**Background**

When mains power fails, a disk array's storage processor must write its cache to flash before it stops. It needs a battery backup unit that holds up its 12 V bus meanwhile and recharges from the same bus. The unit lies in the processor's tray. A technician swaps it by hand while a partner processor runs the array.

**Goals**

- Supply 160 W at 11 to 13 V for four minutes, after three years on standby and in air of 40 °C.
- Cut off a short on the unit's board even if its control electronics have failed.
- Come out of the tray without tools; the grip must take a 30 N lift.
- Cost no more than 90 US dollars to make, at 40,000 a year.

**Constraints**

- Everything except the host lead fits in 235 x 95 x 32 mm, grip included. Mass is at most 0.65 kg.
- The tray has three pockets along each long side, 22 mm long and 80 mm apart across the tray between their floors. Their middles lie 58, 109.5 and 158.5 mm behind the unit's front edge, not counting the grip. The ledges between them are 76 mm apart and start 40 mm behind that edge.
- The host's air moves at 2 m/s from front to rear.
- The host's socket is a latching two-row type, 24 ways at 2.0 mm pitch, 3 A a contact: ten ways for the bus, ten for return, four for signals. The unit reaches it by a short flying lead.
- The array maker's test fixture screws to two M2.5 female threads, 4.5 mm behind the front edge, 23.5 mm to one side of the centre line and 34.5 mm to the other. Their faces stand 9 mm above the tray floor. In service they are unused.
- The maker assembles circuit boards and battery packs. There is no money for plastic moulds, and its die cutter needs webs of at least 3 mm.

## Design

**What four minutes costs in cells**

The load is 160 W, and I allow about 12 W of loss in the converter. Four minutes then takes 172 W x 4/60 = 11.5 Wh from a worn, warm battery. Lead-acid gives about 30 Wh/kg at a slow rate and far less in four minutes, so it would weigh well over the whole 0.65 kg allowance. Supercapacitors at about 5 Wh/kg would need 2.3 kg. That leaves lithium. Cobalt-type cells hold more, but they age faster standing full in warm air and fail more violently. I take iron phosphate power cells in the common 18650 size, 3.2 V and 1.1 Ah, which are bought in and need no tooling.

Four in series give 12.8 V. One string holds 14 Wh new, and would have to keep four fifths of that after three years while giving about 12 times its one-hour current. Two cells in parallel hold 8 x 3.2 x 1.1 = 28 Wh. A third parallel row adds 160 g, which takes a 0.55 kg unit to 0.71 kg. So it is eight cells.

I size the power path for 180 W to have margin. With the pack run down to 10 V, the current is (180 + 12)/10 = 19 A, or 9.5 A a cell.

The pack swings from 10 to 14.4 V, so it can't sit straight on a bus that must stay between 11 and 13 V. Three cells in series would always lie below the bus and need a simpler converter, but run down to 7.5 V they would give 26 A. I keep four, and use switch bridges that step up or down and run both ways. The same parts charge the pack and feed the bus, which saves a separate charger and serves the price.

**Fitting the pack and converter in 32 mm**

Two layers of cells are 37 mm high, too much. Eight cells side by side across the tray would fit at 148 mm long, but the string would then start at one end and finish at the other, and one 19 A lead would run the length of the pack. I lay them four across and two end to end. The current goes down one half, crosses at the rear and returns up the other half, so both ends face the converter. The pack is 135 mm long and 74.5 mm wide in its wrap.

One FR4 board, 179 mm long and 1.6 mm thick, carries everything. The converter takes the front 43 mm and the pack the rest. The board is 73 mm wide beside the pack, with three edge tabs a side that reach 78 mm for the tray's pockets. At the front it widens to 85 mm to hold an inductor on each side.

A moulded case is ruled out by the tooling limit, and a folded metal one adds mass and blocks air. I leave the module open. A clear shrink sleeve clamps pack, board and underside together and bulges over the edge tabs, so it can't slide. Control chips hang under the board in the windows of a 2.5 mm pressboard frame, closed by a 0.5 mm polycarbonate film. The chips aren't in the model yet; one 1.85 mm high would clear the film by 0.65 mm.

**Carrying 19 A between cells**

Nothing is soldered on a cell, because the heat would harm it. The links are copper strip 0.25 mm thick, laser welded. Steel strip would have nearly seven times the resistance. Nickel plating helps the copper take up the beam. At each cell four dimples mark the weld spots, and a slit between them lets all four lie down.

I hold the links to 5 A a mm2. The end links carry 9.5 A past a neck of 11.5 x 0.25 mm, which is 3.3 A a mm2. The rear bridge carries the full 19 A past its middle, so it is 17 mm high: 15.5 x 0.25 mm gives 4.9. At the end links' 13 mm it would be 6.6. Between cells that lie end to end there is no room for a welding beam, so that link is welded flat across two pairs standing side by side and then folded. Its 18 mm fold runs at 4.2 A a mm2.

At 40,000 units a year the links justify progressive dies. Insulating papers, films, frame and pads are all flat shapes cut with cheap steel-rule dies.

Two tinned copper straps, 9 x 0.6 mm, lead to screw terminals on the board. A 30 A strap fuse sits between the plus link and its strap, inside the wrap. It cuts the power path to a shorted board whatever the electronics do. The thin sense wires run past it and need fuses of their own. Fibre-paper washers keep the links off the can rims, which are negative.

**Two inductors, one heat sink**

One inductor at 19 A would store twice the energy of two of the same inductance at 9.5 A, and would make one large lump. I use two bought 10 µH parts, 23 mm high, glued as well as soldered because each weighs 43 g.

Eight switches lose about 0.5 W each on average. They sit under one black anodised 6063 heat sink with ten fins. The fins' sides and ends give 60 x 6 x 16 mm = 58 cm2. At a cautious 25 W/m2K, 4 W raises the sink 28 K. The thermal pad is 1.5 mm thick and squeezed to 1.1 mm. At 3 W/mK over a 3.3 mm square chip it adds 17 K. In 40 °C air that is about 85 °C at the chip's face. The hottest switch loses more than the mean, and its temperature has still to be worked out.

The sink's milled feet set the squeeze at 0.4 mm. Scatter of 0.05 mm in the feet, 0.1 mm in the switches and 0.15 mm in the pad still leaves 0.1 mm. The pack stands 19 mm behind the sink and as tall as it, so cross cuts let the air turn out sideways. The section is extruded, then sawn, milled and slit.

**Lifting it out**

A die-cut polycarbonate tab, 18 mm wide and 0.4 mm thick, is bonded under the film and rises in front of the board. Its lap runs back as far as the frame's second bar. A lift bends the tab up round the unit's front edge, which loads the long bond mostly in shear, not in peel. At the slots 9 x 0.4 mm remains: 30/3.6 = 8.3 MPa.

**Assembly**

1. On the bench, solder the sense wires to all the links, the fuse and the minus strap to the end links, and the plus strap to the fuse, over its pad.
2. Glue cells in pairs, weld and fold the fold links, join the halves on their divider, then weld the bridge and end links.
3. Add thermistor and barriers, shrink the wrap, and label it.
4. Solder the board, then screw the sink down over its pad from below.
5. Stick on frame, film and tab.
6. Set the pack on its foam cushion. Connect minus, then the sense plug, then plus. Glue the cover over plus.
7. Tie the leads, shrink the sleeve and plug in the harness.

**Check against the brief**

- **160 W for four minutes, worn, at 40 °C:** to be tested. I estimate five minutes at 180 W when worn or at 40 °C, but have no figure for both together. That needs the worn cells' capacity and resistance.
- **11 to 13 V, and recharge from the bus:** to be tested, once the control circuit is designed; the model doesn't have it.
- **Short on the board:** missed as yet. A 30 A fuse rated to break 600 A covers the pack's power path; to be tested with the real cells. The sense wires and the host's side need fuses in the board's own circuit, which the model doesn't have. Their ratings have to be worked out from the currents they carry in service, and from what the cells and the host's bus can drive into a short. The array maker must give the figure for the bus.
- **Size:** met, 210 x 85 x 28 mm with the tab, against 235 x 95 x 32.
- **Mass:** met, 0.55 kg against 0.65.
- **30 N lift:** pulled straight, the film sees at most about 25 MPa at the slots' ends, three times the mean, and polycarbonate yields near 60. Its bend round the edge and the glued joints from tab to board are to be tested.
- **No tools:** met. The plug has a thumb latch and the tab lifts the unit.
- **Tray:** met. The sleeved tabs measure 78.5 mm across in 80 mm, and at most 21 mm long in 22 mm. The body is 75 mm wide between ledges 76 mm apart.
- **Host socket:** met. The plug latches and has 2 x 12 ways at 2 mm. Ten contacts share 15 A, 1.5 A each against 3 A.
- **Fixture threads:** met, at the given places and 9 mm up.
- **Moulds and webs:** met. No part needs a new mould, and the narrowest die-cut web is 3 mm.
- **90 dollars:** not costed. Standard cells, one two-way converter, no case and steel-rule dies serve it, but parts, dies and labour must be priced before release.

The plus terminal's screw is always live, with only the pack fuse behind it. If it were bare, a ring or tool that bridged it to the board's return could burn the technician before the fuse opened. So a cover of 0.25 mm polycarbonate film encloses the screw and its strap. It is die-cut, folded and glued to the board by a foot beside the terminal. It clears the screw's head by 0.6 mm and ends 0.35 mm short of the pack, which closes its rear.

Two weak spots stay open. The tab stands in front of 13 of the sink's 29 mm of width, though its slots pass some air. The sink's rise must be measured with the tab on; if it is too high, the fins can grow 3 mm to the inductors' height. The tab also lifts the front end first, since the pack's weight lies further back. Whether the edge tabs then bind in their pockets depends on the pockets' depth, which I must ask of the array maker.

design.py (build123d, millimetres) builds the pieces and their assembly, and ends with product, the parts list, where each made piece names the folder of its shop programs. Its other words: bodies: what moves as one, the first standing still; joins: how the copies of a body hold; flexible: thin and springy; cables: drawn only; order: each copy with the way it comes from, and how far; show: about six seconds of the product at work; part_of: the larger machine; in_place: wound, tied or threaded where it sits; limbs: a latch, tab or flap that bends as part of its piece; yearly: how many are made in a year; spec: the ratings, loads, sizes and flows of such a product; tools: tool points with their payload.

FILE: design.py
"""Battery backup unit for a storage processor: eight iron-phosphate cells (4S2P, rated 28 Wh) and a two-phase 12 V converter on one board."""
from math import sqrt

from build123d import *


# Films and pads, from the floor up
TAB_T, SLEEVE_T, INSULATOR_T, SPACER_T, BOARD_T, CUSHION_T, WRAP_T, LABEL_T = 0.4, 0.25, 0.5, 2.5, 1.6, 1, 0.15, 0.1
INSULATOR_Z = TAB_T
BOARD_Z = INSULATOR_Z + INSULATOR_T + SPACER_T
TOP = BOARD_Z + BOARD_T

# Main board: half widths, and where they change. Its edge tabs locate in the host's tray.
BOARD_L, NOSE_Y, NOTCH_Y, HEAD_Y, WAIST_Y, EAR_Y, BOARD_R = 179, 41, 39.5, 42.5, 36.5, 39, 0.6
NOTCH_X, HEAD_X = (4, 6.5), 36.5
EARS = [(50, 66), (102, 117), (152, 165)]

# Posts
POSTS = [(4.5, -23.5), (4.5, 34.5)]
POST_D, POST_H, POST_THREAD, POST_PITCH, FLANGE_D, FLANGE_H = 3.8, 4, 2.5, 0.45, 5, 0.4
POST_HOLE, SPIGOT_D, SPIGOT_L, POST_CHAMFER = 3.7, 3.5, 1.5, 0.15

# Inductors
INDUCTORS = [(21.5, -32.25), (21.5, 32.25)]
CORE_L, CORE_W, CORE_H, CORE_FOOT, LEG_D = 27, 16.5, 23, 1.2, 12
DIP_TOP, DIP_FLOOR, DIP_DEPTH, WINDOW_W, ARCH_L, ARCH_H = 15, 10, 2.3, 8.5, 22, 4
COIL_Z, COIL_R, TURNS, TURN_T, TURN_PITCH = 12.4, 10.8, 7, 0.9, 1.15
LEAD_PITCH, LEAD_D, LEAD_L, LEAD_HOLE = 10, 1.8, 3, 2.2  # the holes take up the scatter of the formed leads

# Heat sink, and the switches under it
SINK = (14.5, -5)
FINS, FIN_T, FIN_PITCH, SINK_H, ROWS, ROW_L, CROSS_CUT = 10, 1, 3.1, 20, 6, 2, 1.4
SINK_W, SINK_L = (FINS - 1) * FIN_PITCH + FIN_T, ROWS * (ROW_L + CROSS_CUT) - CROSS_CUT
CUTS = [(k - (ROWS - 2) / 2) * (ROW_L + CROSS_CUT) for k in range(ROWS - 1)]
FET_W, FET_H, FET_PITCH, FET_Y = 3.3, 0.85, 4.6, 5  # the height is with the solder
FETS = [(SINK[0] + (k - 1.5) * FET_PITCH, SINK[1] + side * FET_Y) for side in (-1, 1) for k in range(4)]
PAD_L, PAD_W, PAD_T, PAD_SQUEEZE = 20, 20, 1.5, 0.4  # the squeeze outlasts the scatter of milled feet (0.05), switches (0.1) and pad (0.15)
FOOT_W, FOOT_H, BASE_T = FIN_PITCH + FIN_T, FET_H + PAD_T - PAD_SQUEEZE, 2
SINK_THREAD, SINK_HOLE, SINK_SCREW_Y = 2, 2.2, (SINK_W - FOOT_W) / 2  # two M2 screws from below
SINK_SCREWS = [(SINK[0], SINK[1] + side * SINK_SCREW_Y) for side in (-1, 1)]

# Capacitor, and connectors of 2 mm pitch
CAN, CAN_D, CAN_H, CAN_SEAT = (9, 16.5), 10, 12.6, 2
WAY, PIN_HOLE, HEADER_H, HEADER_FLOOR, HEADER_WALL, PLUG_H, PLUG_GRIP = 2, 0.75, 6, 1.5, 0.5, 6.5, 0.05
HEADER_W, HEADER_END = {1: 4.5, 2: 5}, 1.95  # width by the number of rows; length past the last pin
HOST_HEADER, HOST_WAYS, SENSE_HEADER, SENSE_WAYS = (32, 8.5), (2, 12), (40.5, -5.5), (1, 7)
LATCH_W, LATCH_GAP, LATCH_T, BARB, BARB_Z = 6, 0.8, 0.6, 0.4, 3.8

# Pack: flat-topped 18650 cells (IEC 61960)
CELL_D, CELL_L, CELL_PITCH, CELL_X, CAP_D, CAP_H = 18.4, 65, 18.55, 46.6, 8, 0.3
DIVIDER, DIVIDER_T = (126, 6, 1), 0.15
PAIR_Y = CELL_PITCH + DIVIDER_T / 2
CELL_Z = TOP + CUSHION_T + WRAP_T + CELL_D / 2
PAIR = [-CELL_PITCH / 2, CELL_PITCH / 2]
ACROSS = [side * PAIR_Y + y for side in (-1, 1) for y in PAIR]
LINK_T, LINK_H, BRIDGE_H, SLIT_L, SLIT_W, EYE_D, EYE_Z = 0.25, 13, 17, 11, 0.8, 1.5, 5
LINK_END, BRIDGE_END = 7.5, 9  # past the middle of the last cell
DIMPLE_D, DIMPLE_H, DIMPLE_PITCH = 0.6, 0.15, 3
FOLD_W, FOLD_R, FOLD_Z = 18, 0.25, 8.65  # unfolded, it spans two pairs of cells that stand side by side
LINK_RISE = LINK_T + DIMPLE_H
LINK_X, FOLD_X = CELL_X - LINK_RISE, CELL_X + CELL_L + LINK_RISE + FOLD_R
ROW_X = [CELL_X, FOLD_X + FOLD_R + LINK_RISE]
BRIDGE_X = ROW_X[1] + CELL_L + LINK_RISE
CARD_T, WASHER_D, WASHER_HOLE, WASHER_T, WIRE_NOTCH = 0.5, 18.2, 10, 0.25, (5, 2.6)
STRAP_W, STRAP_T, STRAP_H, STRAP_REACH, STRAP_NOSE, STRAP_HOLE = 9, 0.6, 4.5, 6, 4, 3.4
FUSE_L, FUSE_BODY, FUSE_TAB, FUSE_PAD = 12.5, 6, 0.4, (11, 4, 1)
FUSE_T = CARD_T + STRAP_T + FUSE_TAB
BEAD_D, BEAD_L, BEAD_X = 2.2, 5, 80
BEAD_Z = CELL_Z + sqrt((CELL_D + BEAD_D) ** 2 - (CELL_PITCH + DIVIDER_T) ** 2) / 2
PACK_W, WRAP_LIP = 2 * PAIR_Y + CELL_PITCH + CELL_D, 1
PACK_X = (LINK_X - FUSE_T - CARD_T - WRAP_T, BRIDGE_X + CARD_T + WRAP_T)
PACK_MID, PACK_TOP = sum(PACK_X) / 2, CELL_Z + CELL_D / 2 + WRAP_T
SERIAL_LABEL, RATING_LABEL, STRIP_LABEL = (70, 27, 52, 2), (119, 60, 41, 3), (157.5, 9, 39, 1)  # middle, length, width, corner
CUSHION = (124, 60, 3)

# Pack terminals, plus and minus: the straps' holes on them also locate the pack
TERMINALS = [(LINK_X - CARD_T - STRAP_REACH, -PAIR_Y), (LINK_X - STRAP_REACH, PAIR_Y)]
TERMINAL_D, TERMINAL_H, TERMINAL_SPIGOT, TERMINAL_HOLE = 6, 3, 4.2, 4.4
FLAT_WASHER, LOCK_WASHER = (3.2, 7, 0.5), (3.1, 5.6, 1)  # ISO 7089 and DIN 7980: bore, outside, thickness

# Cover of the live plus terminal: one wall stands between the strap and the sense header
COVER_T, COVER_L, COVER_Y, COVER_H, COVER_FOOT, COVER_R, COVER_LOW, COVER_GAP = 0.25, 8.4, 4.84, 8.25, 6, 0.5, 0.3, 0.35

# Sleeve: it draws in past both ends of the pack (overhang, half width at the board and at the pack, top, corner radius)
FRONT_LIP, REAR_LIP, EAR_RAMP = (1, WAIST_Y, 36, 24, 15), (1, 35.5, 35, 22.5, 8), 2.5

# Insulator, its spacer frame, and the pull tab midway between the posts
INSULATOR_X, INSULATOR_Y, INSULATOR_R, LOBE_W, INSULATOR_SETBACK = 3, 33, 1.2, 9, 0.5
WINDOWS = [(6.5, 34.7, 28.5), (9, 33, 38), (38.7, 88, 29), (92, 131, 29), (135, 175, 29)]  # from, to, half width
TAB_X, TAB_Y = 2, (POSTS[0][1] + POSTS[1][1]) / 2
TAB_W, TAB_RAMP, TAB_ANGLE, TAB_BEND_R = 18, 31, 48, 1
TAB_LAP = 38  # it reaches under the frame's second bar
SLOT_W, TAB_WEB = 4.5, 3
TAB_FLEX = (-2.8, 2.7)  # where it bends up round the board's edge when it is pulled
SLOTS = [(1, 6), (9, 24.5)]  # from the root; the die needs a web of 3 between them

# Wiring
TIE, TIE_BUNDLE, TIE_W, TIE_T, TIE_HEAD = (40, 2.5, TOP + 14.5), 4.6, 2.5, 1, (5, 4.7, 3.6)
HARNESS = [(12.5, 17, 30, 1), (24.5, 32, 34, 1.15), (35.5, 48.5, 36, 1.05), (48, 63, 40, 1)]  # y, height, lean, spread
HOST_PLUG, HOST_LEAN = (32, 65, TOP + 83), 40
WIRE_D, SENSE_D = 1.4, 1.5  # over 0.34 and 0.22 mm2 of copper; ten wires share the 15 A each way
SENSE_Z = CELL_Z + 7.4  # the sense wires lie abreast in the valleys, above the links
BOTTOM = (Align.CENTER, Align.CENTER, Align.MIN)


def ways(rows, count):
    return [((row - (rows - 1) / 2) * WAY, (k - (count - 1) / 2) * WAY) for k in range(count) for row in range(rows)]


def mirrored(half):
    return [*half, *((x, -y) for x, y in reversed(half))]


def make_main_board():
    half = [(0, NOSE_Y), (NOTCH_X[0], NOSE_Y), (NOTCH_X[0], NOTCH_Y), (NOTCH_X[1], NOTCH_Y), (NOTCH_X[1], HEAD_Y), (HEAD_X, HEAD_Y), (HEAD_X, WAIST_Y)]
    for start, end in EARS:
        half += [(start, WAIST_Y), (start, EAR_Y), (end, EAR_Y), (end, WAIST_Y)]
    with BuildPart() as board:
        with BuildSketch() as outline:
            Polygon(*mirrored(half + [(BOARD_L, WAIST_Y)])[::-1], align=None)
            fillet(outline.vertices(), BOARD_R)
        extrude(amount=BOARD_T)
        for places, d in ((POSTS, POST_HOLE), (SINK_SCREWS, SINK_HOLE), (TERMINALS, TERMINAL_HOLE)):
            with Locations(*places):
                Hole(d / 2)
        with Locations(*INDUCTORS), GridLocations(LEAD_PITCH, 0, 2, 1):
            Hole(LEAD_HOLE / 2)
        for place, grid in ((HOST_HEADER, HOST_WAYS), (SENSE_HEADER, SENSE_WAYS)):
            with Locations(place), Locations(*ways(*grid)):
                Hole(PIN_HOLE / 2)
    return board.part


def make_post():
    with BuildPart() as post:
        Cylinder(POST_D / 2, POST_H, align=BOTTOM)
        Cylinder(FLANGE_D / 2, FLANGE_H, align=BOTTOM)
        with Locations((0, 0, -SPIGOT_L)):
            Cylinder(SPIGOT_D / 2, SPIGOT_L, align=BOTTOM)
        chamfer(post.edges().sort_by(Axis.Z)[-1], POST_CHAMFER)
        Hole(POST_THREAD / 2)
    return post.part


def sink_profile():
    """The extruded section: two feet set the squeeze of the pad, and the fins run with the host's air."""
    with BuildSketch() as profile:
        Rectangle(SINK_W, FOOT_H + BASE_T, align=(Align.CENTER, Align.MIN))
        with GridLocations(FIN_PITCH, 0, FINS, 1):
            Rectangle(FIN_T, SINK_H, align=(Align.CENTER, Align.MIN))
        Rectangle(SINK_W - 2 * FOOT_W, FOOT_H, align=(Align.CENTER, Align.MIN), mode=Mode.SUBTRACT)
        fillet(profile.vertices().group_by(Axis.Y)[-1], 0.4 * FIN_T)
    return profile.sketch


def make_heat_sink():
    with BuildPart() as sink:
        with BuildSketch(Plane.YZ):
            add(sink_profile())
        extrude(amount=SINK_L / 2, both=True)
        with Locations(*[(x, 0, FOOT_H + BASE_T) for x in CUTS]):
            Box(CROSS_CUT, SINK_W, SINK_H, align=BOTTOM, mode=Mode.SUBTRACT)
        with GridLocations(0, 2 * SINK_SCREW_Y, 1, 2):
            Hole(SINK_THREAD / 2)
    return sink.part


def die_cut(length, width, corner, thickness):
    with BuildPart() as sheet:
        with BuildSketch():
            RectangleRounded(length, width, corner)
        extrude(amount=thickness)
    return sheet.part


def make_thermal_pad():
    return die_cut(PAD_L, PAD_W, 0.5, PAD_T)


def make_cushion():
    return die_cut(*CUSHION, CUSHION_T)


def make_fuse_pad():
    """It keeps the plus strap off its link, so that all current passes the fuse."""
    return die_cut(*FUSE_PAD, CARD_T)


def make_divider():
    """It parts the two halves of the string, whose cans lie up to three cell voltages apart."""
    return die_cut(*DIVIDER, DIVIDER_T)


def make_serial_label():
    return die_cut(*SERIAL_LABEL[1:], LABEL_T)


def make_rating_label():
    return die_cut(*RATING_LABEL[1:], LABEL_T)


def make_strip_label():
    return die_cut(*STRIP_LABEL[1:], LABEL_T)


def insulator_outline():
    edge, front, rear = HEAD_Y - INSULATOR_SETBACK, NOTCH_X[1], HEAD_X - INSULATOR_SETBACK
    half = [(INSULATOR_X, NOTCH_Y - INSULATOR_SETBACK), (front, NOTCH_Y - INSULATOR_SETBACK), (front, edge), (rear, edge), (rear, INSULATOR_Y), (BOARD_L, INSULATOR_Y)]
    return mirrored(half)[::-1]


def make_insulator():
    """It covers the parts on the board's underside, with a lobe under each post."""
    with BuildPart() as insulator:
        with BuildSketch() as outline:
            Polygon(*insulator_outline(), align=None)
            with Locations(*[(0, y) for _, y in POSTS]):
                Rectangle(NOTCH_X[1], LOBE_W, align=(Align.MIN, Align.CENTER))
            fillet(outline.vertices(), INSULATOR_R)
        extrude(amount=INSULATOR_T)
    return insulator.part


def make_spacer_frame():
    """Hard bars carry the board, and keep the insulator 0.65 clear of the tallest part in their windows."""
    with BuildPart() as frame:
        with BuildSketch() as outline:
            Polygon(*insulator_outline(), align=None)
            for start, end, half in WINDOWS:
                with Locations(((start + end) / 2, 0)):
                    Rectangle(end - start, 2 * half, mode=Mode.SUBTRACT)
            fillet(outline.vertices(), 0.8)
        extrude(amount=SPACER_T)
    return frame.part


def make_pull_tab():
    """A lap that is bonded under the insulator, a slotted ramp, and a round grip."""
    with BuildPart() as tab:
        with BuildSketch(Plane.XZ):
            with BuildLine():
                lap = Line((TAB_LAP, TAB_T / 2), (0, TAB_T / 2))
                root = JernArc(lap @ 1, lap % 1, TAB_BEND_R + TAB_T / 2, -TAB_ANGLE)
                ramp = PolarLine(root @ 1, TAB_RAMP, 180 - TAB_ANGLE)
                fold = JernArc(ramp @ 1, ramp % 1, TAB_BEND_R + TAB_T / 2, TAB_ANGLE)
            trace(line_width=TAB_T)
        extrude(amount=TAB_W / 2, both=True)
        with BuildSketch(Plane(((fold @ 1).X, 0, (fold @ 1).Y))):
            Circle(TAB_W / 2)
            split(bisect_by=Plane.YZ, keep=Keep.BOTTOM)
        extrude(amount=TAB_T / 2, both=True)
        with BuildSketch(Plane(Pos((ramp @ 0).X, 0, (ramp @ 0).Y) * Rot(0, TAB_ANGLE, 180))):
            for low, high in SLOTS:
                with Locations(((low + high) / 2, 0)), GridLocations(0, SLOT_W + TAB_WEB, 1, 2):
                    SlotOverall(high - low, SLOT_W)
        extrude(amount=TAB_T, both=True, mode=Mode.SUBTRACT)
    return tab.part


def weld_spots(cells):
    return [(y + i * DIMPLE_PITCH / 2, k * DIMPLE_PITCH / 2) for y in cells for i in (-1, 1) for k in (-1, 1)]


def welded_strip(cells, height, end):
    """At each cell four dimples are the weld spots, and a slit lets them all lie down on it. A sense wire is soldered in the eye beforehand."""
    with BuildPart() as strip:
        with BuildSketch():
            SlotOverall(cells[-1] - cells[0] + 2 * end, height)
            with Locations(*[(y, 0) for y in cells]):
                SlotOverall(SLIT_L, SLIT_W, mode=Mode.SUBTRACT)
            with Locations((0, EYE_Z)):
                Circle(EYE_D / 2, mode=Mode.SUBTRACT)
        extrude(amount=LINK_T)
        for z, mode in ((LINK_T, Mode.ADD), (0, Mode.SUBTRACT)):
            with Locations(*[(*spot, z) for spot in weld_spots(cells)]):
                Cone(DIMPLE_D / 2 + DIMPLE_H, DIMPLE_D / 2, DIMPLE_H, align=BOTTOM, mode=mode)
    return strip.part


def make_cell_link():
    """It joins the two cells at one end of the string."""
    return welded_strip(PAIR, LINK_H, LINK_END)


def make_bridge():
    """It joins all four rear cells, and so the two halves of the string."""
    return welded_strip(ACROSS, BRIDGE_H, BRIDGE_END)


def link_leaf():
    """Half of a fold link, up to where the fold begins."""
    with BuildPart() as leaf:
        add(make_cell_link())
        with Locations((0, -FOLD_Z)):
            Box(FOLD_W, FOLD_Z - LINK_H / 2, LINK_T, align=(Align.CENTER, Align.MIN, Align.MIN))
    return leaf.part


def make_fold_link():
    """Welded flat across two pairs of cells, then folded, which brings the pairs end to end."""
    with BuildPart() as link:
        with Locations((0, 0, FOLD_R)):
            add(link_leaf())
        mirror(about=Plane.XY)
        with BuildSketch(Plane.YZ), Locations((-FOLD_Z, 0)):
            Circle(FOLD_R + LINK_T)
            Circle(FOLD_R, mode=Mode.SUBTRACT)
            Rectangle(1, 2, align=(Align.MIN, Align.CENTER), mode=Mode.SUBTRACT)
        extrude(amount=FOLD_W / 2, both=True)
    return link.part


def make_strap():
    """It takes the pack's 19 A to a terminal, at 3.5 A a mm2."""
    with BuildPart() as strap:
        with BuildSketch(Plane.YZ):
            with BuildLine():
                middle = STRAP_REACH - STRAP_T / 2
                FilletPolyline((-STRAP_NOSE, STRAP_T / 2), (middle, STRAP_T / 2), (middle, STRAP_H), radius=1.5 * STRAP_T)
            trace(line_width=STRAP_T)
        extrude(amount=STRAP_W / 2, both=True)
        Hole(STRAP_HOLE / 2)
    return strap.part


def make_terminal_cover():
    """Folded from film, with a foot that is glued to the board. The pack closes its rear."""
    slit = 1.2 * COVER_R  # the front flap folds down clear of the side walls
    front = COVER_L / 2 + slit
    with BuildPart() as cover:
        with BuildSketch(Plane.YZ):
            with BuildLine():
                FilletPolyline((COVER_Y, COVER_LOW), (COVER_Y, COVER_H), (-COVER_Y, COVER_H), (-COVER_Y, COVER_H / 2), radius=COVER_R)
                FilletPolyline((-COVER_Y - COVER_FOOT, COVER_T / 2), (-COVER_Y, COVER_T / 2), (-COVER_Y, COVER_H / 2), radius=COVER_R)
            trace(line_width=COVER_T)
        extrude(amount=COVER_L / 2, both=True)
        with BuildSketch(Plane.XZ):
            with BuildLine():
                FilletPolyline((0, COVER_H), (-front, COVER_H), (-front, COVER_LOW), radius=COVER_R)
            trace(line_width=COVER_T)
        extrude(amount=COVER_Y - slit, both=True)
    return cover.part


def make_cell_washer():
    with BuildPart() as washer:
        Cylinder(WASHER_D / 2, WASHER_T, align=BOTTOM)
        Hole(WASHER_HOLE / 2)
    return washer.part


def make_rear_barrier():
    with BuildPart() as barrier:
        with BuildSketch():
            SlotOverall(PACK_W, CELL_D)
        extrude(amount=CARD_T)
    return barrier.part


def make_front_barrier():
    """The sense wires leave above the links, and the straps' feet below them."""
    with BuildPart() as barrier:
        add(make_rear_barrier())
        with BuildSketch():
            with Locations((0, CELL_D / 2)), GridLocations(PAIR_Y, 0, 3, 1):
                RectangleRounded(WIRE_NOTCH[0], 2 * WIRE_NOTCH[1], 0.6)
            with Locations((0, -CELL_D / 2)), GridLocations(2 * PAIR_Y, 0, 2, 1):
                RectangleRounded(STRAP_W + 1, CELL_D - LINK_H, 0.6)
        extrude(amount=CARD_T, mode=Mode.SUBTRACT)
    return barrier.part


# Bought parts

def make_pack_wrap():
    length = PACK_X[1] - PACK_X[0]
    with BuildPart() as wrap:
        for grow, long, mode in ((WRAP_T, length, Mode.ADD), (0, length - 2 * WRAP_T, Mode.SUBTRACT), (-WRAP_LIP, length, Mode.SUBTRACT)):
            with BuildSketch(Plane.YZ):
                SlotOverall(PACK_W + 2 * grow, CELL_D + 2 * grow)
            extrude(amount=long / 2, both=True, mode=mode)
    return wrap.part


def make_sleeve():
    """Shrunk tight over pack, board edge and insulator, it clamps the pack to the board; it bulges at each tab of the board, which keeps it from sliding."""
    tight = (PACK_W / 2 + WRAP_T, PACK_TOP + LABEL_T, CELL_D / 2 + WRAP_T)
    stations = [(PACK_X[0] - FRONT_LIP[0], *FRONT_LIP[1:]), (PACK_X[0], WAIST_Y, *tight)]
    for start, end in EARS:
        stations += [(x, edge, *tight) for x, edge in ((start - EAR_RAMP, WAIST_Y), (start, EAR_Y), (end, EAR_Y), (end + EAR_RAMP, WAIST_Y)) if x > PACK_X[0]]
    stations += [(PACK_X[1], WAIST_Y, *tight), (PACK_X[1] + REAR_LIP[0], *REAR_LIP[1:])]
    with BuildPart() as sleeve:
        for t, mode in ((SLEEVE_T, Mode.ADD), (0, Mode.SUBTRACT)):
            for x, edge, half, top, r in stations:
                with BuildSketch(Plane.YZ.offset(x)):
                    with BuildLine():
                        side = Polyline((0, INSULATOR_Z - t), (INSULATOR_Y + t / 2, INSULATOR_Z - t), (edge + t, BOARD_Z - t / 2), (edge + t, TOP), (half + t, top - r))
                        corner = RadiusArc(side @ 1, (half - r, top + t), -r - t)
                        Line(corner @ 1, (0, top + t))
                        mirror(about=Plane.YZ)
                    make_face()
            loft(ruled=True, mode=mode)
    return sleeve.part


def make_cell():
    with BuildPart() as cell:
        Cylinder(CELL_D / 2, CELL_L - CAP_H, align=BOTTOM)
        chamfer(cell.edges().filter_by(GeomType.CIRCLE), 0.3)
        Cylinder(CAP_D / 2, CELL_L, align=BOTTOM)
    return cell.part


def make_pack_fuse():
    """A flat ceramic body, with a tab flush with each face."""
    with BuildPart() as fuse:
        Box(STRAP_W, FUSE_BODY, FUSE_T, align=BOTTOM)
        for way, z in ((1, FUSE_T - FUSE_TAB), (-1, 0)):
            with Locations((0, way * FUSE_L / 4, z)):
                Box(STRAP_W, FUSE_L / 2, FUSE_TAB, align=BOTTOM)
    return fuse.part

def make_thermistor():
    with BuildPart() as bead:
        Cylinder(BEAD_D / 2, BEAD_L, rotation=(0, 90, 0))
        fillet(bead.edges().filter_by(GeomType.CIRCLE), 0.5)
    return bead.part


def make_inductor_core():
    """Two ferrite halves, glued together round the coil."""
    with BuildPart() as core:
        with BuildSketch(Plane.XZ):
            Polygon(*[(x, z) for z, x in mirrored([(ARCH_H, ARCH_L / 2), (CORE_FOOT, ARCH_L / 2), (CORE_FOOT, CORE_L / 2), (CORE_H, CORE_L / 2),
                                                  (CORE_H, DIP_TOP / 2), (CORE_H - DIP_DEPTH, DIP_FLOOR / 2)])], align=None)
        extrude(amount=CORE_W / 2)
        chamfer([e for f in core.faces().filter_by(Axis.Y) for e in f.edges()], 0.15)
        with BuildSketch(Plane.XZ), Locations((0, COIL_Z)):
            Circle(COIL_R + 0.3)
            Rectangle(DIP_TOP, 2 * CORE_H)
            Circle(LEG_D / 2, mode=Mode.SUBTRACT)
        extrude(amount=WINDOW_W / 2, mode=Mode.SUBTRACT)
        mirror(about=Plane.XZ)
    return core.part


def make_inductor_coil():
    with BuildPart() as coil:
        with Locations(Plane.XZ * Pos(0, COIL_Z)):
            Cylinder(COIL_R - 1, (TURNS - 1) * TURN_PITCH)
            with Locations(*[(0, 0, (k - (TURNS - 1) / 2) * TURN_PITCH) for k in range(TURNS)]):
                Cylinder(COIL_R, TURN_T)
            fillet(coil.edges().filter_by(GeomType.CIRCLE).group_by(SortBy.RADIUS)[-1], TURN_T / 3)
            Hole(LEG_D / 2)
        with Locations((0, 0, -LEAD_L)), GridLocations(LEAD_PITCH, 0, 2, 1):
            Cylinder(LEAD_D / 2, LEAD_L + COIL_Z - LEG_D / 2, align=BOTTOM)
    return coil.part

def make_inductor_base():
    with BuildPart() as base:
        Box(CORE_L, CORE_W, CORE_FOOT, align=BOTTOM)
        with GridLocations(ARCH_L - 5, CORE_W - 3, 2, 2):  # four blocks locate the core
            Box(5, 3, ARCH_H - 1.2, align=BOTTOM)
        with GridLocations(LEAD_PITCH, 0, 2, 1):
            Hole(LEAD_D / 2)
    return base.part


def make_mosfet():
    with BuildPart() as fet:
        Box(FET_W, FET_W, FET_H, align=BOTTOM)
    return fet.part


def make_capacitor_can():
    with BuildPart() as can:
        with Locations((0, 0, CAN_SEAT)):
            Cylinder(CAN_D / 2, CAN_H - CAN_SEAT, align=BOTTOM)
        fillet(can.edges().filter_by(GeomType.CIRCLE), 0.6)
        with Locations((0, 0, CAN_SEAT + 2)):  # the crimp that seals it
            Torus(CAN_D / 2 + 0.4, 0.8, mode=Mode.SUBTRACT)
    return can.part


def make_capacitor_seat():
    with BuildPart() as seat:
        Box(CAN_D + 0.3, CAN_D + 0.3, CAN_SEAT, align=BOTTOM)
        chamfer(seat.edges().filter_by(Axis.Z).group_by(Axis.X)[0], 1.5)
    return seat.part


def header_size(rows, count, less=0):
    return HEADER_W[rows] - less, (count - 1) * WAY + 2 * HEADER_END - less


def make_plug(rows, count):
    width, length = header_size(rows, count, 2 * HEADER_WALL)
    with BuildPart() as housing:
        Box(width, length, PLUG_H, align=BOTTOM)
        with Locations((0, 0, PLUG_H - 1)):
            Box(width, length + 2 * HEADER_WALL, 1, align=BOTTOM)
        with Locations((0, 0, PLUG_H)), Locations(*ways(rows, count)):
            Hole(WIRE_D / 2, 3)
    return housing.part


def make_header(rows, count):
    with BuildPart() as shroud:
        Box(*header_size(rows, count), HEADER_H, align=BOTTOM)
        with Locations((0, 0, HEADER_FLOOR)):
            Box(*header_size(rows, count, 2 * HEADER_WALL + PLUG_GRIP), HEADER_H, align=BOTTOM, mode=Mode.SUBTRACT)
        with Locations((0, 0, -LEAD_L)), Locations(*ways(rows, count)):
            Cylinder(0.3, LEAD_L, align=BOTTOM)
    return shroud.part


def make_latch_plug():
    with BuildPart() as housing:
        add(make_plug(*HOST_WAYS))
        back = -LATCH_GAP - LATCH_T
        with BuildSketch(Plane.XZ), Locations((HEADER_WALL - HEADER_W[2] / 2, 0)):  # the thumb latch
            Polygon((0, 0), (0, 0.6), (-LATCH_GAP, 0.6), (-LATCH_GAP, PLUG_H), (back, PLUG_H), (back, BARB_Z), (back - BARB, BARB_Z), (back, BARB_Z - 1.5), (back, 0), align=None)
        extrude(amount=LATCH_W / 2, both=True)
    return housing.part


def make_latch_header():
    """A pocket on its side takes the plug's latch, whose barb springs into the window."""
    side, pocket = HEADER_WALL - HEADER_W[2] / 2, LATCH_GAP + LATCH_T + PLUG_GRIP
    outward = (Align.MAX, Align.CENTER, Align.MIN)
    with BuildPart() as shroud:
        add(make_header(*HOST_WAYS))
        with Locations((side, 0)):
            Box(pocket + HEADER_WALL, LATCH_W + 3 * HEADER_WALL, HEADER_H, align=outward)
        with Locations((side + PLUG_GRIP, 0, HEADER_FLOOR)):
            Box(pocket + PLUG_GRIP, LATCH_W + HEADER_WALL, HEADER_H, align=outward, mode=Mode.SUBTRACT)
            Box(2 * pocket, LATCH_W + HEADER_WALL, BARB_Z + PLUG_GRIP, align=outward, mode=Mode.SUBTRACT)
    return shroud.part


def make_terminal():
    with BuildPart() as terminal:
        Cylinder(TERMINAL_D / 2, TERMINAL_H, align=BOTTOM)
        with Locations((0, 0, -BOARD_T)):
            Cylinder(TERMINAL_SPIGOT / 2, BOARD_T, align=BOTTOM)
        Hole(1.5)
    return terminal.part


def make_washer(bore, outside, thickness, split=0):
    with BuildPart() as washer:
        Cylinder(outside / 2, thickness, align=BOTTOM)
        Hole(bore / 2)
        if split:
            with Locations(Pos(outside / 2, 0, thickness / 2) * Rot(30, 0, 0)):
                Box(outside / 2, split, 4 * thickness, mode=Mode.SUBTRACT)
    return washer.part


def make_pan_screw(d, length, head_d, head_h):
    with BuildPart() as screw:
        Cylinder(head_d / 2, head_h, align=BOTTOM)
        fillet(screw.edges().sort_by(Axis.Z)[-1], head_h / 2)
        with Locations((0, 0, -length)):
            Cylinder(d / 2, length, align=BOTTOM)
        with Locations((0, 0, head_h)), PolarLocations(0, 2, angular_range=180):
            Box(0.9 * d, d / 5, head_h, mode=Mode.SUBTRACT)
    return screw.part


def make_cable_tie():
    r = TIE_BUNDLE / 2
    with BuildPart() as tie:
        with Locations((0, 0, r + TIE_HEAD[2] / 2 + 0.2)):
            Box(*TIE_HEAD)
            fillet(tie.edges(), 0.6)
            Box(TIE_HEAD[0], TIE_W + 0.6, 1.6 * TIE_T, mode=Mode.SUBTRACT)
            Box(TIE_HEAD[0], TIE_W, TIE_T)  # the tail, cut flush
        with BuildSketch(Plane.XZ):
            Circle(r + TIE_T)
            Circle(r, mode=Mode.SUBTRACT)
        extrude(amount=TIE_W / 2, both=True)
    return tie.part


def cable(d, colour, *points):
    """A wire through (point, direction) pairs."""
    return {"d": d, "finish": f"{colour} plastic", "through": [["frame", list(point), list(way)] for point, way in points]}


def harness_wire(k, x, y):
    """From its way in the board's plug, through its place in the bundle of six by four, to the same way in the host's plug, where the rows cross over."""
    across, deep = (k // 4 - 2.5) * WIRE_D, (2 * (k % 2) + k // 2 % 2 - 1.5) * WIRE_D
    points = [((HOST_HEADER[0] + x, HOST_HEADER[1] + y, TOP + HEADER_FLOOR + PLUG_H - 1), (0, 0, 1))]
    for mid, height, lean, spread in HARNESS:
        frame = Pos(HOST_HEADER[0], mid, TOP + height) * Rot(-lean, 0, 0)
        points.append(((frame * Pos(deep * spread, across * spread)).position, Plane(frame).z_dir))
    frame = Pos(HOST_PLUG) * Rot(-HOST_LEAN, 0, 0)
    return cable(WIRE_D, "#d5d9de", *points, ((frame * Pos(-x, y, 1 - PLUG_H)).position, Plane(frame).z_dir))


def sense_wire(way, colour, start, lane, dx, dz):
    """From its eye or bead along a valley of the pack, out through the barrier, through the tie, and down to its way in the sense plug."""
    x, y, z = TIE
    (start_x, start_y, _), end_y = start, SENSE_HEADER[1] + ways(*SENSE_WAYS)[way][1]
    inward = 1 if start_x == LINK_X else -1  # a front link's wire starts into the valley, and turns back over the link
    lane_y = start_y + lane * SENSE_D
    points = [(start, (inward, 0, 0)), ((start_x + 2.5 * inward, lane_y, SENSE_Z), (-1, 0, 0)), ((PACK_X[0], lane_y, SENSE_Z), (-1, 0, 0))]
    if start_y > y:
        points += [((x + 2 + lane, lane_y - 4, SENSE_Z - 1), (0, -1, -0.2)), ((x + dx, y, z + dz), (0, -1, 0)), ((x + 1, end_y + 1, TOP + 11), (0, -0.5, -1))]
    else:
        points += [((x + 2 - lane, lane_y + 4, SENSE_Z - 1), (0, 1, -0.1))] if start_y < -y else []
        points += [((x + dx, y, z + dz), (0, 1, 0)), ((x - 2 + dx, y + 5 + dz, z - 2), (-1, 0, -1)), ((x - 3.5 + dx / 2, y - 1, z - 3.5 - dz), (0, -1, 0)),
                   ((SENSE_HEADER[0] - 1.5, end_y + 0.5, TOP + 10.5), (1, -0.6, 0))]
    return cable(SENSE_D, colour, *points, ((SENSE_HEADER[0], end_y, TOP + HEADER_FLOOR + PLUG_H - 1), (0, 0, -1)))


def pack_leads():
    """The five nodes of the string from plus to minus, then the thermistor."""
    eye, fold, bead = CELL_Z + EYE_Z, FOLD_X - FOLD_R, (BEAD_X - BEAD_L / 2, 0, BEAD_Z)
    return [sense_wire(way, *wire) for way, wire in enumerate([
        ("#d01828", (LINK_X, -PAIR_Y, eye), -0.5, -0.75, -1.3), ("#8a6a48", (fold, -PAIR_Y, eye), 0.5, -0.75, 1.3), ("#e0c020", (BRIDGE_X, 0, eye), 0, -1.5, 0),
        ("#1860b0", (fold, PAIR_Y, eye), 0.5, 0.75, 1.3), ("#181c24", (LINK_X, PAIR_Y, eye), -0.5, 1.5, 0),
        ("#d06028", bead, -1, 0, 0), ("#12907a", bead, 1, 0.75, -1.3)])]


if __name__ == "__main__":
    # The near four cells point plus to the front and the far four to the rear, so both ends of the string face the converter.
    cells = [Pos(x + CELL_L * (y < 0), y, CELL_Z) * Rot(0, -90 if y < 0 else 90, 0) for x in ROW_X for y in ACROSS]
    rearward, forward = Plane.YZ.location, Rot(0, 0, 180) * Plane.YZ.location
    cell, washer, link, fold_link, strap = make_cell(), make_cell_washer(), make_cell_link(), make_fold_link(), make_strap()
    core, coil, base, fet, post = make_inductor_core(), make_inductor_coil(), make_inductor_base(), make_mosfet(), make_post()
    terminal, plug = make_terminal(), make_latch_plug()
    terminal_screw, sink_screw = make_pan_screw(3, 6, 5.6, 2.4), make_pan_screw(2, 5, 4, 1.6)
    flat_washer, lock_washer, strap_top = make_washer(*FLAT_WASHER), make_washer(*LOCK_WASHER, split=0.2), TOP + TERMINAL_H + STRAP_T
    fuse_z = CELL_Z + (LINK_H - FUSE_L) / 2
    assembly = Compound(children=[
        Pos(0, 0, BOARD_Z) * make_main_board(),  # Main board-1
        *[Pos(*at, TOP) * post for at in POSTS],  # Post
        *[Pos(*at, TOP) * core for at in INDUCTORS],  # Inductor core
        *[Pos(*at, TOP) * coil for at in INDUCTORS],  # Inductor coil
        *[Pos(*at, TOP) * base for at in INDUCTORS],  # Inductor base
        *[Pos(*at, TOP) * fet for at in FETS],  # MOSFET
        Pos(SINK[0] + (SINK_L - PAD_L) / 2, SINK[1], TOP + FOOT_H - PAD_T) * make_thermal_pad(),  # Thermal pad-1
        Pos(*SINK, TOP) * make_heat_sink(),  # Heat sink-1
        *[Pos(*at, BOARD_Z) * Rot(180, 0, 0) * sink_screw for at in SINK_SCREWS],  # Sink screw
        Pos(*CAN, TOP) * make_capacitor_can(),  # Capacitor-1
        Pos(*CAN, TOP) * make_capacitor_seat(),  # Capacitor seat-1
        Pos(*HOST_HEADER, TOP) * make_latch_header(),  # Harness header-1
        Pos(*HOST_HEADER, TOP + HEADER_FLOOR) * plug,  # Harness plug-1
        Pos(HOST_PLUG) * Rot(-HOST_LEAN, 0, 0) * Rot(0, 180, 0) * plug,  # Host plug-1
        Pos(*SENSE_HEADER, TOP) * make_header(*SENSE_WAYS),  # Sense header-1
        Pos(*SENSE_HEADER, TOP + HEADER_FLOOR) * make_plug(*SENSE_WAYS),  # Sense plug-1
        *[Pos(*at, TOP) * terminal for at in TERMINALS],  # Terminal
        *[Pos(*at, TOP + TERMINAL_H) * Rot(0, 0, -90) * strap for at in TERMINALS],  # Strap
        *[Pos(*at, strap_top) * flat_washer for at in TERMINALS],  # Flat washer
        *[Pos(*at, strap_top + FLAT_WASHER[2]) * lock_washer for at in TERMINALS],  # Spring lock washer
        *[Pos(*at, strap_top + FLAT_WASHER[2] + LOCK_WASHER[2]) * terminal_screw for at in TERMINALS],  # Terminal screw
        Pos(PACK_X[0] - COVER_GAP - COVER_L / 2, TERMINALS[0][1], TOP) * make_terminal_cover(),  # Terminal cover-1
        *[place * cell for place in cells],  # Cell
        *[place * Pos(0, 0, CELL_L - CAP_H) * washer for place in cells],  # Cell washer
        *[Pos(LINK_X, y, CELL_Z) * rearward * link for y in (-PAIR_Y, PAIR_Y)],  # Cell link
        *[Pos(FOLD_X, y, CELL_Z) * rearward * fold_link for y in (-PAIR_Y, PAIR_Y)],  # Fold link
        Pos(BRIDGE_X, 0, CELL_Z) * forward * make_bridge(),  # Bridge-1
        Pos(LINK_X - FUSE_T, -PAIR_Y, fuse_z) * rearward * make_pack_fuse(),  # Pack fuse-1
        Pos(LINK_X, -PAIR_Y, fuse_z - (FUSE_BODY + FUSE_PAD[1]) / 2) * forward * make_fuse_pad(),  # Fuse pad-1
        Pos(PACK_X[0] + WRAP_T, 0, CELL_Z) * rearward * make_front_barrier(),  # Front barrier-1
        Pos(BRIDGE_X, 0, CELL_Z) * rearward * make_rear_barrier(),  # Rear barrier-1
        Pos(PACK_MID, DIVIDER_T / 2, CELL_Z) * Rot(90, 0, 0) * make_divider(),  # Divider-1
        Pos(BEAD_X, 0, BEAD_Z) * make_thermistor(),  # Thermistor-1
        Pos(PACK_MID, 0, CELL_Z) * make_pack_wrap(),  # Pack wrap-1
        Pos(SERIAL_LABEL[0], 0, PACK_TOP) * make_serial_label(),  # Serial label-1
        Pos(RATING_LABEL[0], 0, PACK_TOP) * make_rating_label(),  # Rating label-1
        Pos(STRIP_LABEL[0], 0, PACK_TOP) * make_strip_label(),  # Strip label-1
        Pos(PACK_MID, 0, TOP) * make_cushion(),  # Cushion-1
        Pos(TIE) * Rot(-25, -15, 0) * make_cable_tie(),  # Cable tie-1
        Pos(0, 0, BOARD_Z - SPACER_T) * make_spacer_frame(),  # Spacer frame-1
        Pos(0, 0, INSULATOR_Z) * make_insulator(),  # Insulator-1
        Pos(TAB_X, TAB_Y) * make_pull_tab(),  # Pull tab-1
        make_sleeve(),  # Sleeve-1
    ])


def copies(name, *numbers):
    return [f"{name}-{n}" for n in numbers]


def put(names, way, travel=30):
    return {"put": names, "from": way, "travel": travel}


def pair(n):
    """Two cells, glued side by side, with their washers."""
    return {"group": f"pair {n}", "steps": [{"put": [f"Cell-{2 * n - 1}"]}, put([f"Cell-{2 * n}"], FAR), put(copies("Cell washer", 2 * n - 1, 2 * n), FRONT if n % 2 else REAR)]}


def half_string(n):
    """Two pairs on their fold link."""
    return {"group": f"half {n}", "steps": [pair(n), pair(n + 2), {"put": [f"@pair {n}"]}, put([f"Fold link-{n}"], REAR), put([f"@pair {n + 2}"], REAR)]}


def connect(n):
    """A strap's washers and screw."""
    return [put([f"{name}-{n}"], UP) for name in ("Flat washer", "Spring lock washer", "Terminal screw")]


UP, DOWN, FRONT, REAR, FAR = [0, 0, 1], [0, 0, -1], [-1, 0, 0], [1, 0, 0], [0, 1, 0]
WELDED = {"Cell link-1": (1, 2), "Cell link-2": (3, 4), "Fold link-1": (1, 2, 5, 6), "Fold link-2": (3, 4, 7, 8), "Bridge-1": (5, 6, 7, 8)}
INDUCTOR, CAPACITOR = "flat-wire power inductor 10 uH 26 A, 27 x 16.5 x 23", "polymer capacitor 470 uF 25 V, 10 x 12.6"
product = {
    "name": "Storage array battery backup unit",
    "yearly": 40000,
    "part_of": "storage processor",
    "pieces": {
        "Main board": {"folder": "main_board", "material": "FR4", "finish": "#0c8a62 plastic"},
        "Post": {"folder": "post", "material": "brass C360", "finish": "tin"},
        "Heat sink": {"folder": "heat_sink", "material": "aluminium 6063-T6", "finish": "black anodised"},
        "Thermal pad": {"folder": "thermal_pad", "material": "silicone", "finish": "#d8dee8 rubber"},  # a soft, filled gap pad of 3 W/mK
        # The links carry under 5 A a mm2 at their necks; their nickel takes up the weld's beam and alloys with the can
        "Cell link": {"folder": "cell_link", "material": "copper", "finish": "nickel"},
        "Fold link": {"folder": "fold_link", "material": "copper", "finish": "nickel"},
        "Bridge": {"folder": "bridge", "material": "copper", "finish": "nickel"},
        "Strap": {"folder": "strap", "material": "copper", "finish": "tin"},
        "Divider": {"folder": "divider", "material": "card", "finish": "#1d4a40 paper"},
        "Cell washer": {"folder": "cell_washer", "material": "card", "finish": "#1d4a40 paper"},
        "Fuse pad": {"folder": "fuse_pad", "material": "card", "finish": "#1d4a40 paper"},
        "Front barrier": {"folder": "front_barrier", "material": "card", "finish": "#1d4a40 paper"},
        "Rear barrier": {"folder": "rear_barrier", "material": "card", "finish": "#1d4a40 paper"},
        "Spacer frame": {"folder": "spacer_frame", "material": "card", "finish": "black paper"},
        "Cushion": {"folder": "cushion", "material": "foam", "finish": "black foam"},
        "Serial label": {"folder": "serial_label", "material": "PET", "finish": "white plastic", "flexible": True},
        "Rating label": {"folder": "rating_label", "material": "PET", "finish": "white plastic", "flexible": True},
        "Strip label": {"folder": "strip_label", "material": "PET", "finish": "white plastic", "flexible": True},
        "Insulator": {"folder": "insulator", "material": "PC V0", "finish": "black plastic", "flexible": True},
        "Pull tab": {"folder": "pull_tab", "material": "PC V0", "finish": "black plastic", "flexible": True},
        "Terminal cover": {"folder": "terminal_cover", "material": "PC V0", "finish": "black plastic", "flexible": True},
        "Pack wrap": {"bought": "heat-shrink tube, PVC, 95 flat x 0.15", "material": "PVC", "finish": "#16222c plastic", "flexible": True, "grams": 5},
        "Sleeve": {"bought": "heat-shrink tube, clear PET, 105 flat x 0.25", "material": "PET", "finish": "clear", "flexible": True, "grams": 9},
        "Cell": {"bought": "LiFePO4 power cell 18650, 3.2 V 1.1 Ah 30 A", "material": "steel", "finish": "nickel", "grams": 40},
        "Pack fuse": {"bought": "battery strap fuse 30 A 32 V, breaks 600 A, 12.5 x 9 x 1.5", "finish": "white ceramic", "grams": 0.5},
        "Thermistor": {"bought": "NTC thermistor 10k, epoxy bead", "finish": "black plastic", "grams": 0.1},
        "Inductor core": {"bought": INDUCTOR, "material": "ferrite", "finish": "#55585c plastic", "grams": 29},
        "Inductor coil": {"bought": INDUCTOR, "material": "copper", "finish": "copper", "grams": 13},
        "Inductor base": {"bought": INDUCTOR, "material": "bakelite", "finish": "black plastic", "grams": 1},
        "MOSFET": {"bought": "MOSFET chip CSD17581Q3A 30 V, 3.3 x 3.3, 0.5 W", "finish": "black plastic", "grams": 0.03},  # mean loss of the eight
        "Capacitor": {"bought": CAPACITOR, "finish": "aluminium", "grams": 1.3},
        "Capacitor seat": {"bought": CAPACITOR, "finish": "black plastic", "grams": 0.2},
        "Harness header": {"bought": "latching wire-to-board header 2 x 12, 2 mm pitch, 3 A", "finish": "#eee8d5 plastic", "grams": 1},
        "Harness plug": {"bought": "latching crimp plug 2 x 12, 2 mm pitch, 3 A", "finish": "white plastic", "grams": 1.3},
        "Host plug": {"bought": "latching crimp plug 2 x 12, 2 mm pitch, 3 A", "finish": "white plastic", "grams": 1.3},
        "Sense header": {"bought": "wire-to-board header 1 x 7, 2 mm pitch", "finish": "#eee8d5 plastic", "grams": 0.3},
        "Sense plug": {"bought": "crimp plug 1 x 7, 2 mm pitch", "finish": "white plastic", "grams": 0.3},
        "Terminal": {"bought": "solder-in screw terminal M3, 50 A", "material": "brass", "finish": "tin", "grams": 0.6,
                     "threads": [{"male": False, "d": 3, "pitch": 0.5, "from": [0, 0, TERMINAL_H], "to": [0, 0, -BOARD_T]}]},
        "Flat washer": {"bought": "ISO7089 M3"},

        "Spring lock washer": {"bought": "spring lock washer M3, DIN 7980, square section, 3.1 x 5.6 x 1", "material": "zinc steel", "finish": "zinc steel", "grams": 0.1},
        "Terminal screw": {"bought": "ISO7045 M3x6"},
        "Sink screw": {"bought": "ISO7045 M2x5"},
        "Cable tie": {"bought": "cable tie 2.5 x 100, nylon, 80 N", "material": "pa66", "finish": "natural white nylon", "grams": 0.3, "flexible": True},
    },
    "bodies": {"frame": ["Main board-1"]},
    "joins": [
        *[[name, "Main board-1", "solder"] for name in (*copies("Post", 1, 2), *copies("Inductor coil", 1, 2), *copies("MOSFET", *range(1, 9)),
                                                        *copies("Terminal", 1, 2), "Capacitor seat-1", "Harness header-1", "Sense header-1")],
        *[[f"Inductor base-{n}", "Main board-1", "glue"] for n in (1, 2)],  # 43 g is too much for two pins alone
        ["Harness plug-1", "Harness header-1", "snap"], ["Sense plug-1", "Sense header-1", "press"],  # contacts and a friction lock hold the sense plug
        ["Thermal pad-1", "Heat sink-1", "glue"],  # the pad's own tack
        *[[f"Sink screw-{n}", "Heat sink-1", "glue"] for n in (1, 2)],  # thread locker
        *[[f"Cell-{n}", f"Cell-{n + 1}", "glue"] for n in (1, 3, 5, 7)], *[["Divider-1", f"Cell-{n}", "glue"] for n in (2, 3, 6, 7)],
        *[[f"Cell washer-{n}", f"Cell-{n}", "glue"] for n in range(1, 9)],
        # Soldered on the bench, as the sense wires are, before the links go on the cells
        ["Pack fuse-1", "Cell link-1", "solder"], ["Strap-1", "Pack fuse-1", "solder"], ["Strap-2", "Cell link-2", "solder"],
        # Laser spot welds, four to a cell end, made from the link's open face and 0.1 deep in the can
        *[[link, f"Cell-{n}", "weld"] for link, numbers in WELDED.items() for n in numbers],
        ["Fuse pad-1", "Cell link-1", "glue"], ["Front barrier-1", "Pack fuse-1", "glue"], ["Rear barrier-1", "Bridge-1", "glue"],
        ["Thermistor-1", "Cell-2", "glue"],
        *[[f"{name}-1", "Pack wrap-1", "glue"] for name in ("Serial label", "Rating label", "Strip label", "Cushion")],
        ["Cushion-1", "Main board-1", "glue"], ["Pull tab-1", "Insulator-1", "glue"],
        ["Terminal cover-1", "Main board-1", "glue"],
        ["Spacer frame-1", "Main board-1", "glue"], ["Spacer frame-1", "Insulator-1", "glue"],
    ],
    # The sleeve and the wrap hold by their own shrinking. The wires are crimped in their plugs.
    "cables": [*[harness_wire(k, x, y) for k, (x, y) in enumerate(ways(*HOST_WAYS))], *pack_leads()],

    "order": [
        {"group": "pack", "steps": [
            {"group": "plus end", "steps": [{"put": ["Cell link-1"]}, put(["Fuse pad-1"], FRONT), put(["Pack fuse-1"], FRONT), put(["Strap-1"], DOWN)]},
            {"group": "minus end", "steps": [{"put": ["Cell link-2"]}, put(["Strap-2"], FRONT)]},
            half_string(1), half_string(2), {"put": ["@half 1"]}, put(["Divider-1"], FAR), put(["@half 2"], FAR), put(["Bridge-1"], REAR),
            put(["@plus end"], FRONT), put(["@minus end"], FRONT), put(["Thermistor-1"], UP), put(["Front barrier-1"], FRONT), put(["Rear barrier-1"], REAR),
            {"put": ["Pack wrap-1"], "in_place": "shrunk"}, put(["Serial label-1", "Rating label-1", "Strip label-1"], UP)]},
        {"put": ["Main board-1"]},
        put([*copies("MOSFET", *range(1, 9)), *copies("Post", 1, 2), *copies("Terminal", 1, 2), "Harness header-1", "Sense header-1"], UP),
        put(["Capacitor-1", "Capacitor seat-1"], UP),
        *[put([f"Inductor core-{n}", f"Inductor coil-{n}", f"Inductor base-{n}"], UP) for n in (1, 2)],
        put(["Thermal pad-1"], UP), put(["Heat sink-1"], UP), put(copies("Sink screw", 1, 2), DOWN),
        put(["Spacer frame-1"], DOWN), put(["Insulator-1"], DOWN), put(["Pull tab-1"], FRONT, 50),
        put(["Cushion-1"], UP), put(["@pack"], UP),
        *connect(2), put(["Sense plug-1"], UP), *connect(1),  # minus first, then the taps, then plus
        put(["Terminal cover-1"], UP),
        {"put": ["Cable tie-1"], "in_place": "tied"},
        {"put": ["Sleeve-1"], "in_place": "shrunk"},
        put(["Harness plug-1", "Host plug-1"], UP),
    ],
    "limbs": [{"name": "tab", "of": "Pull tab-1", "box": [[-2 * TAB_RAMP, -TAB_W, TAB_FLEX[1]], [0, TAB_W, 2 * TAB_RAMP]],
               "at": [TAB_FLEX[0], 0, TAB_FLEX[1]], "axis": [0, 1, 0], "range": [0, 40]}],
    "show": [{"light": True, "seconds": 2.5}, {"light": False, "seconds": 0.5}, {"move": {"tab": 40}, "seconds": 1.5}, {"move": {"tab": 0}, "seconds": 1.5}],
    "spec": {
        "volts": 12, "watts": 180, "grams": 550,
        "mates": [["Post-1", "M2.5"]],  # no swap undoes them
        "swap": {"pull": UP, "grip": "Pull tab-1", "tools": False},
        # The cells store their own heat. New and cool they give 180 W for seven minutes; worn, or in air of 40 C, the monitor ends it after five (16 Wh, 60 C).
        "air": {"in": FRONT, "watts": 12, "rise": 15, "m_s": 2},
        "amps": {"Cell link-1": 9.5, "Fold link-1": 19, "Bridge-1": 19, "Strap-1": 19, "Terminal-1": 19},  # full output from a pack run down to 10 V
        "loads": [{"on": "Pull tab-1", "newtons": 30, "way": UP}],
    },
}
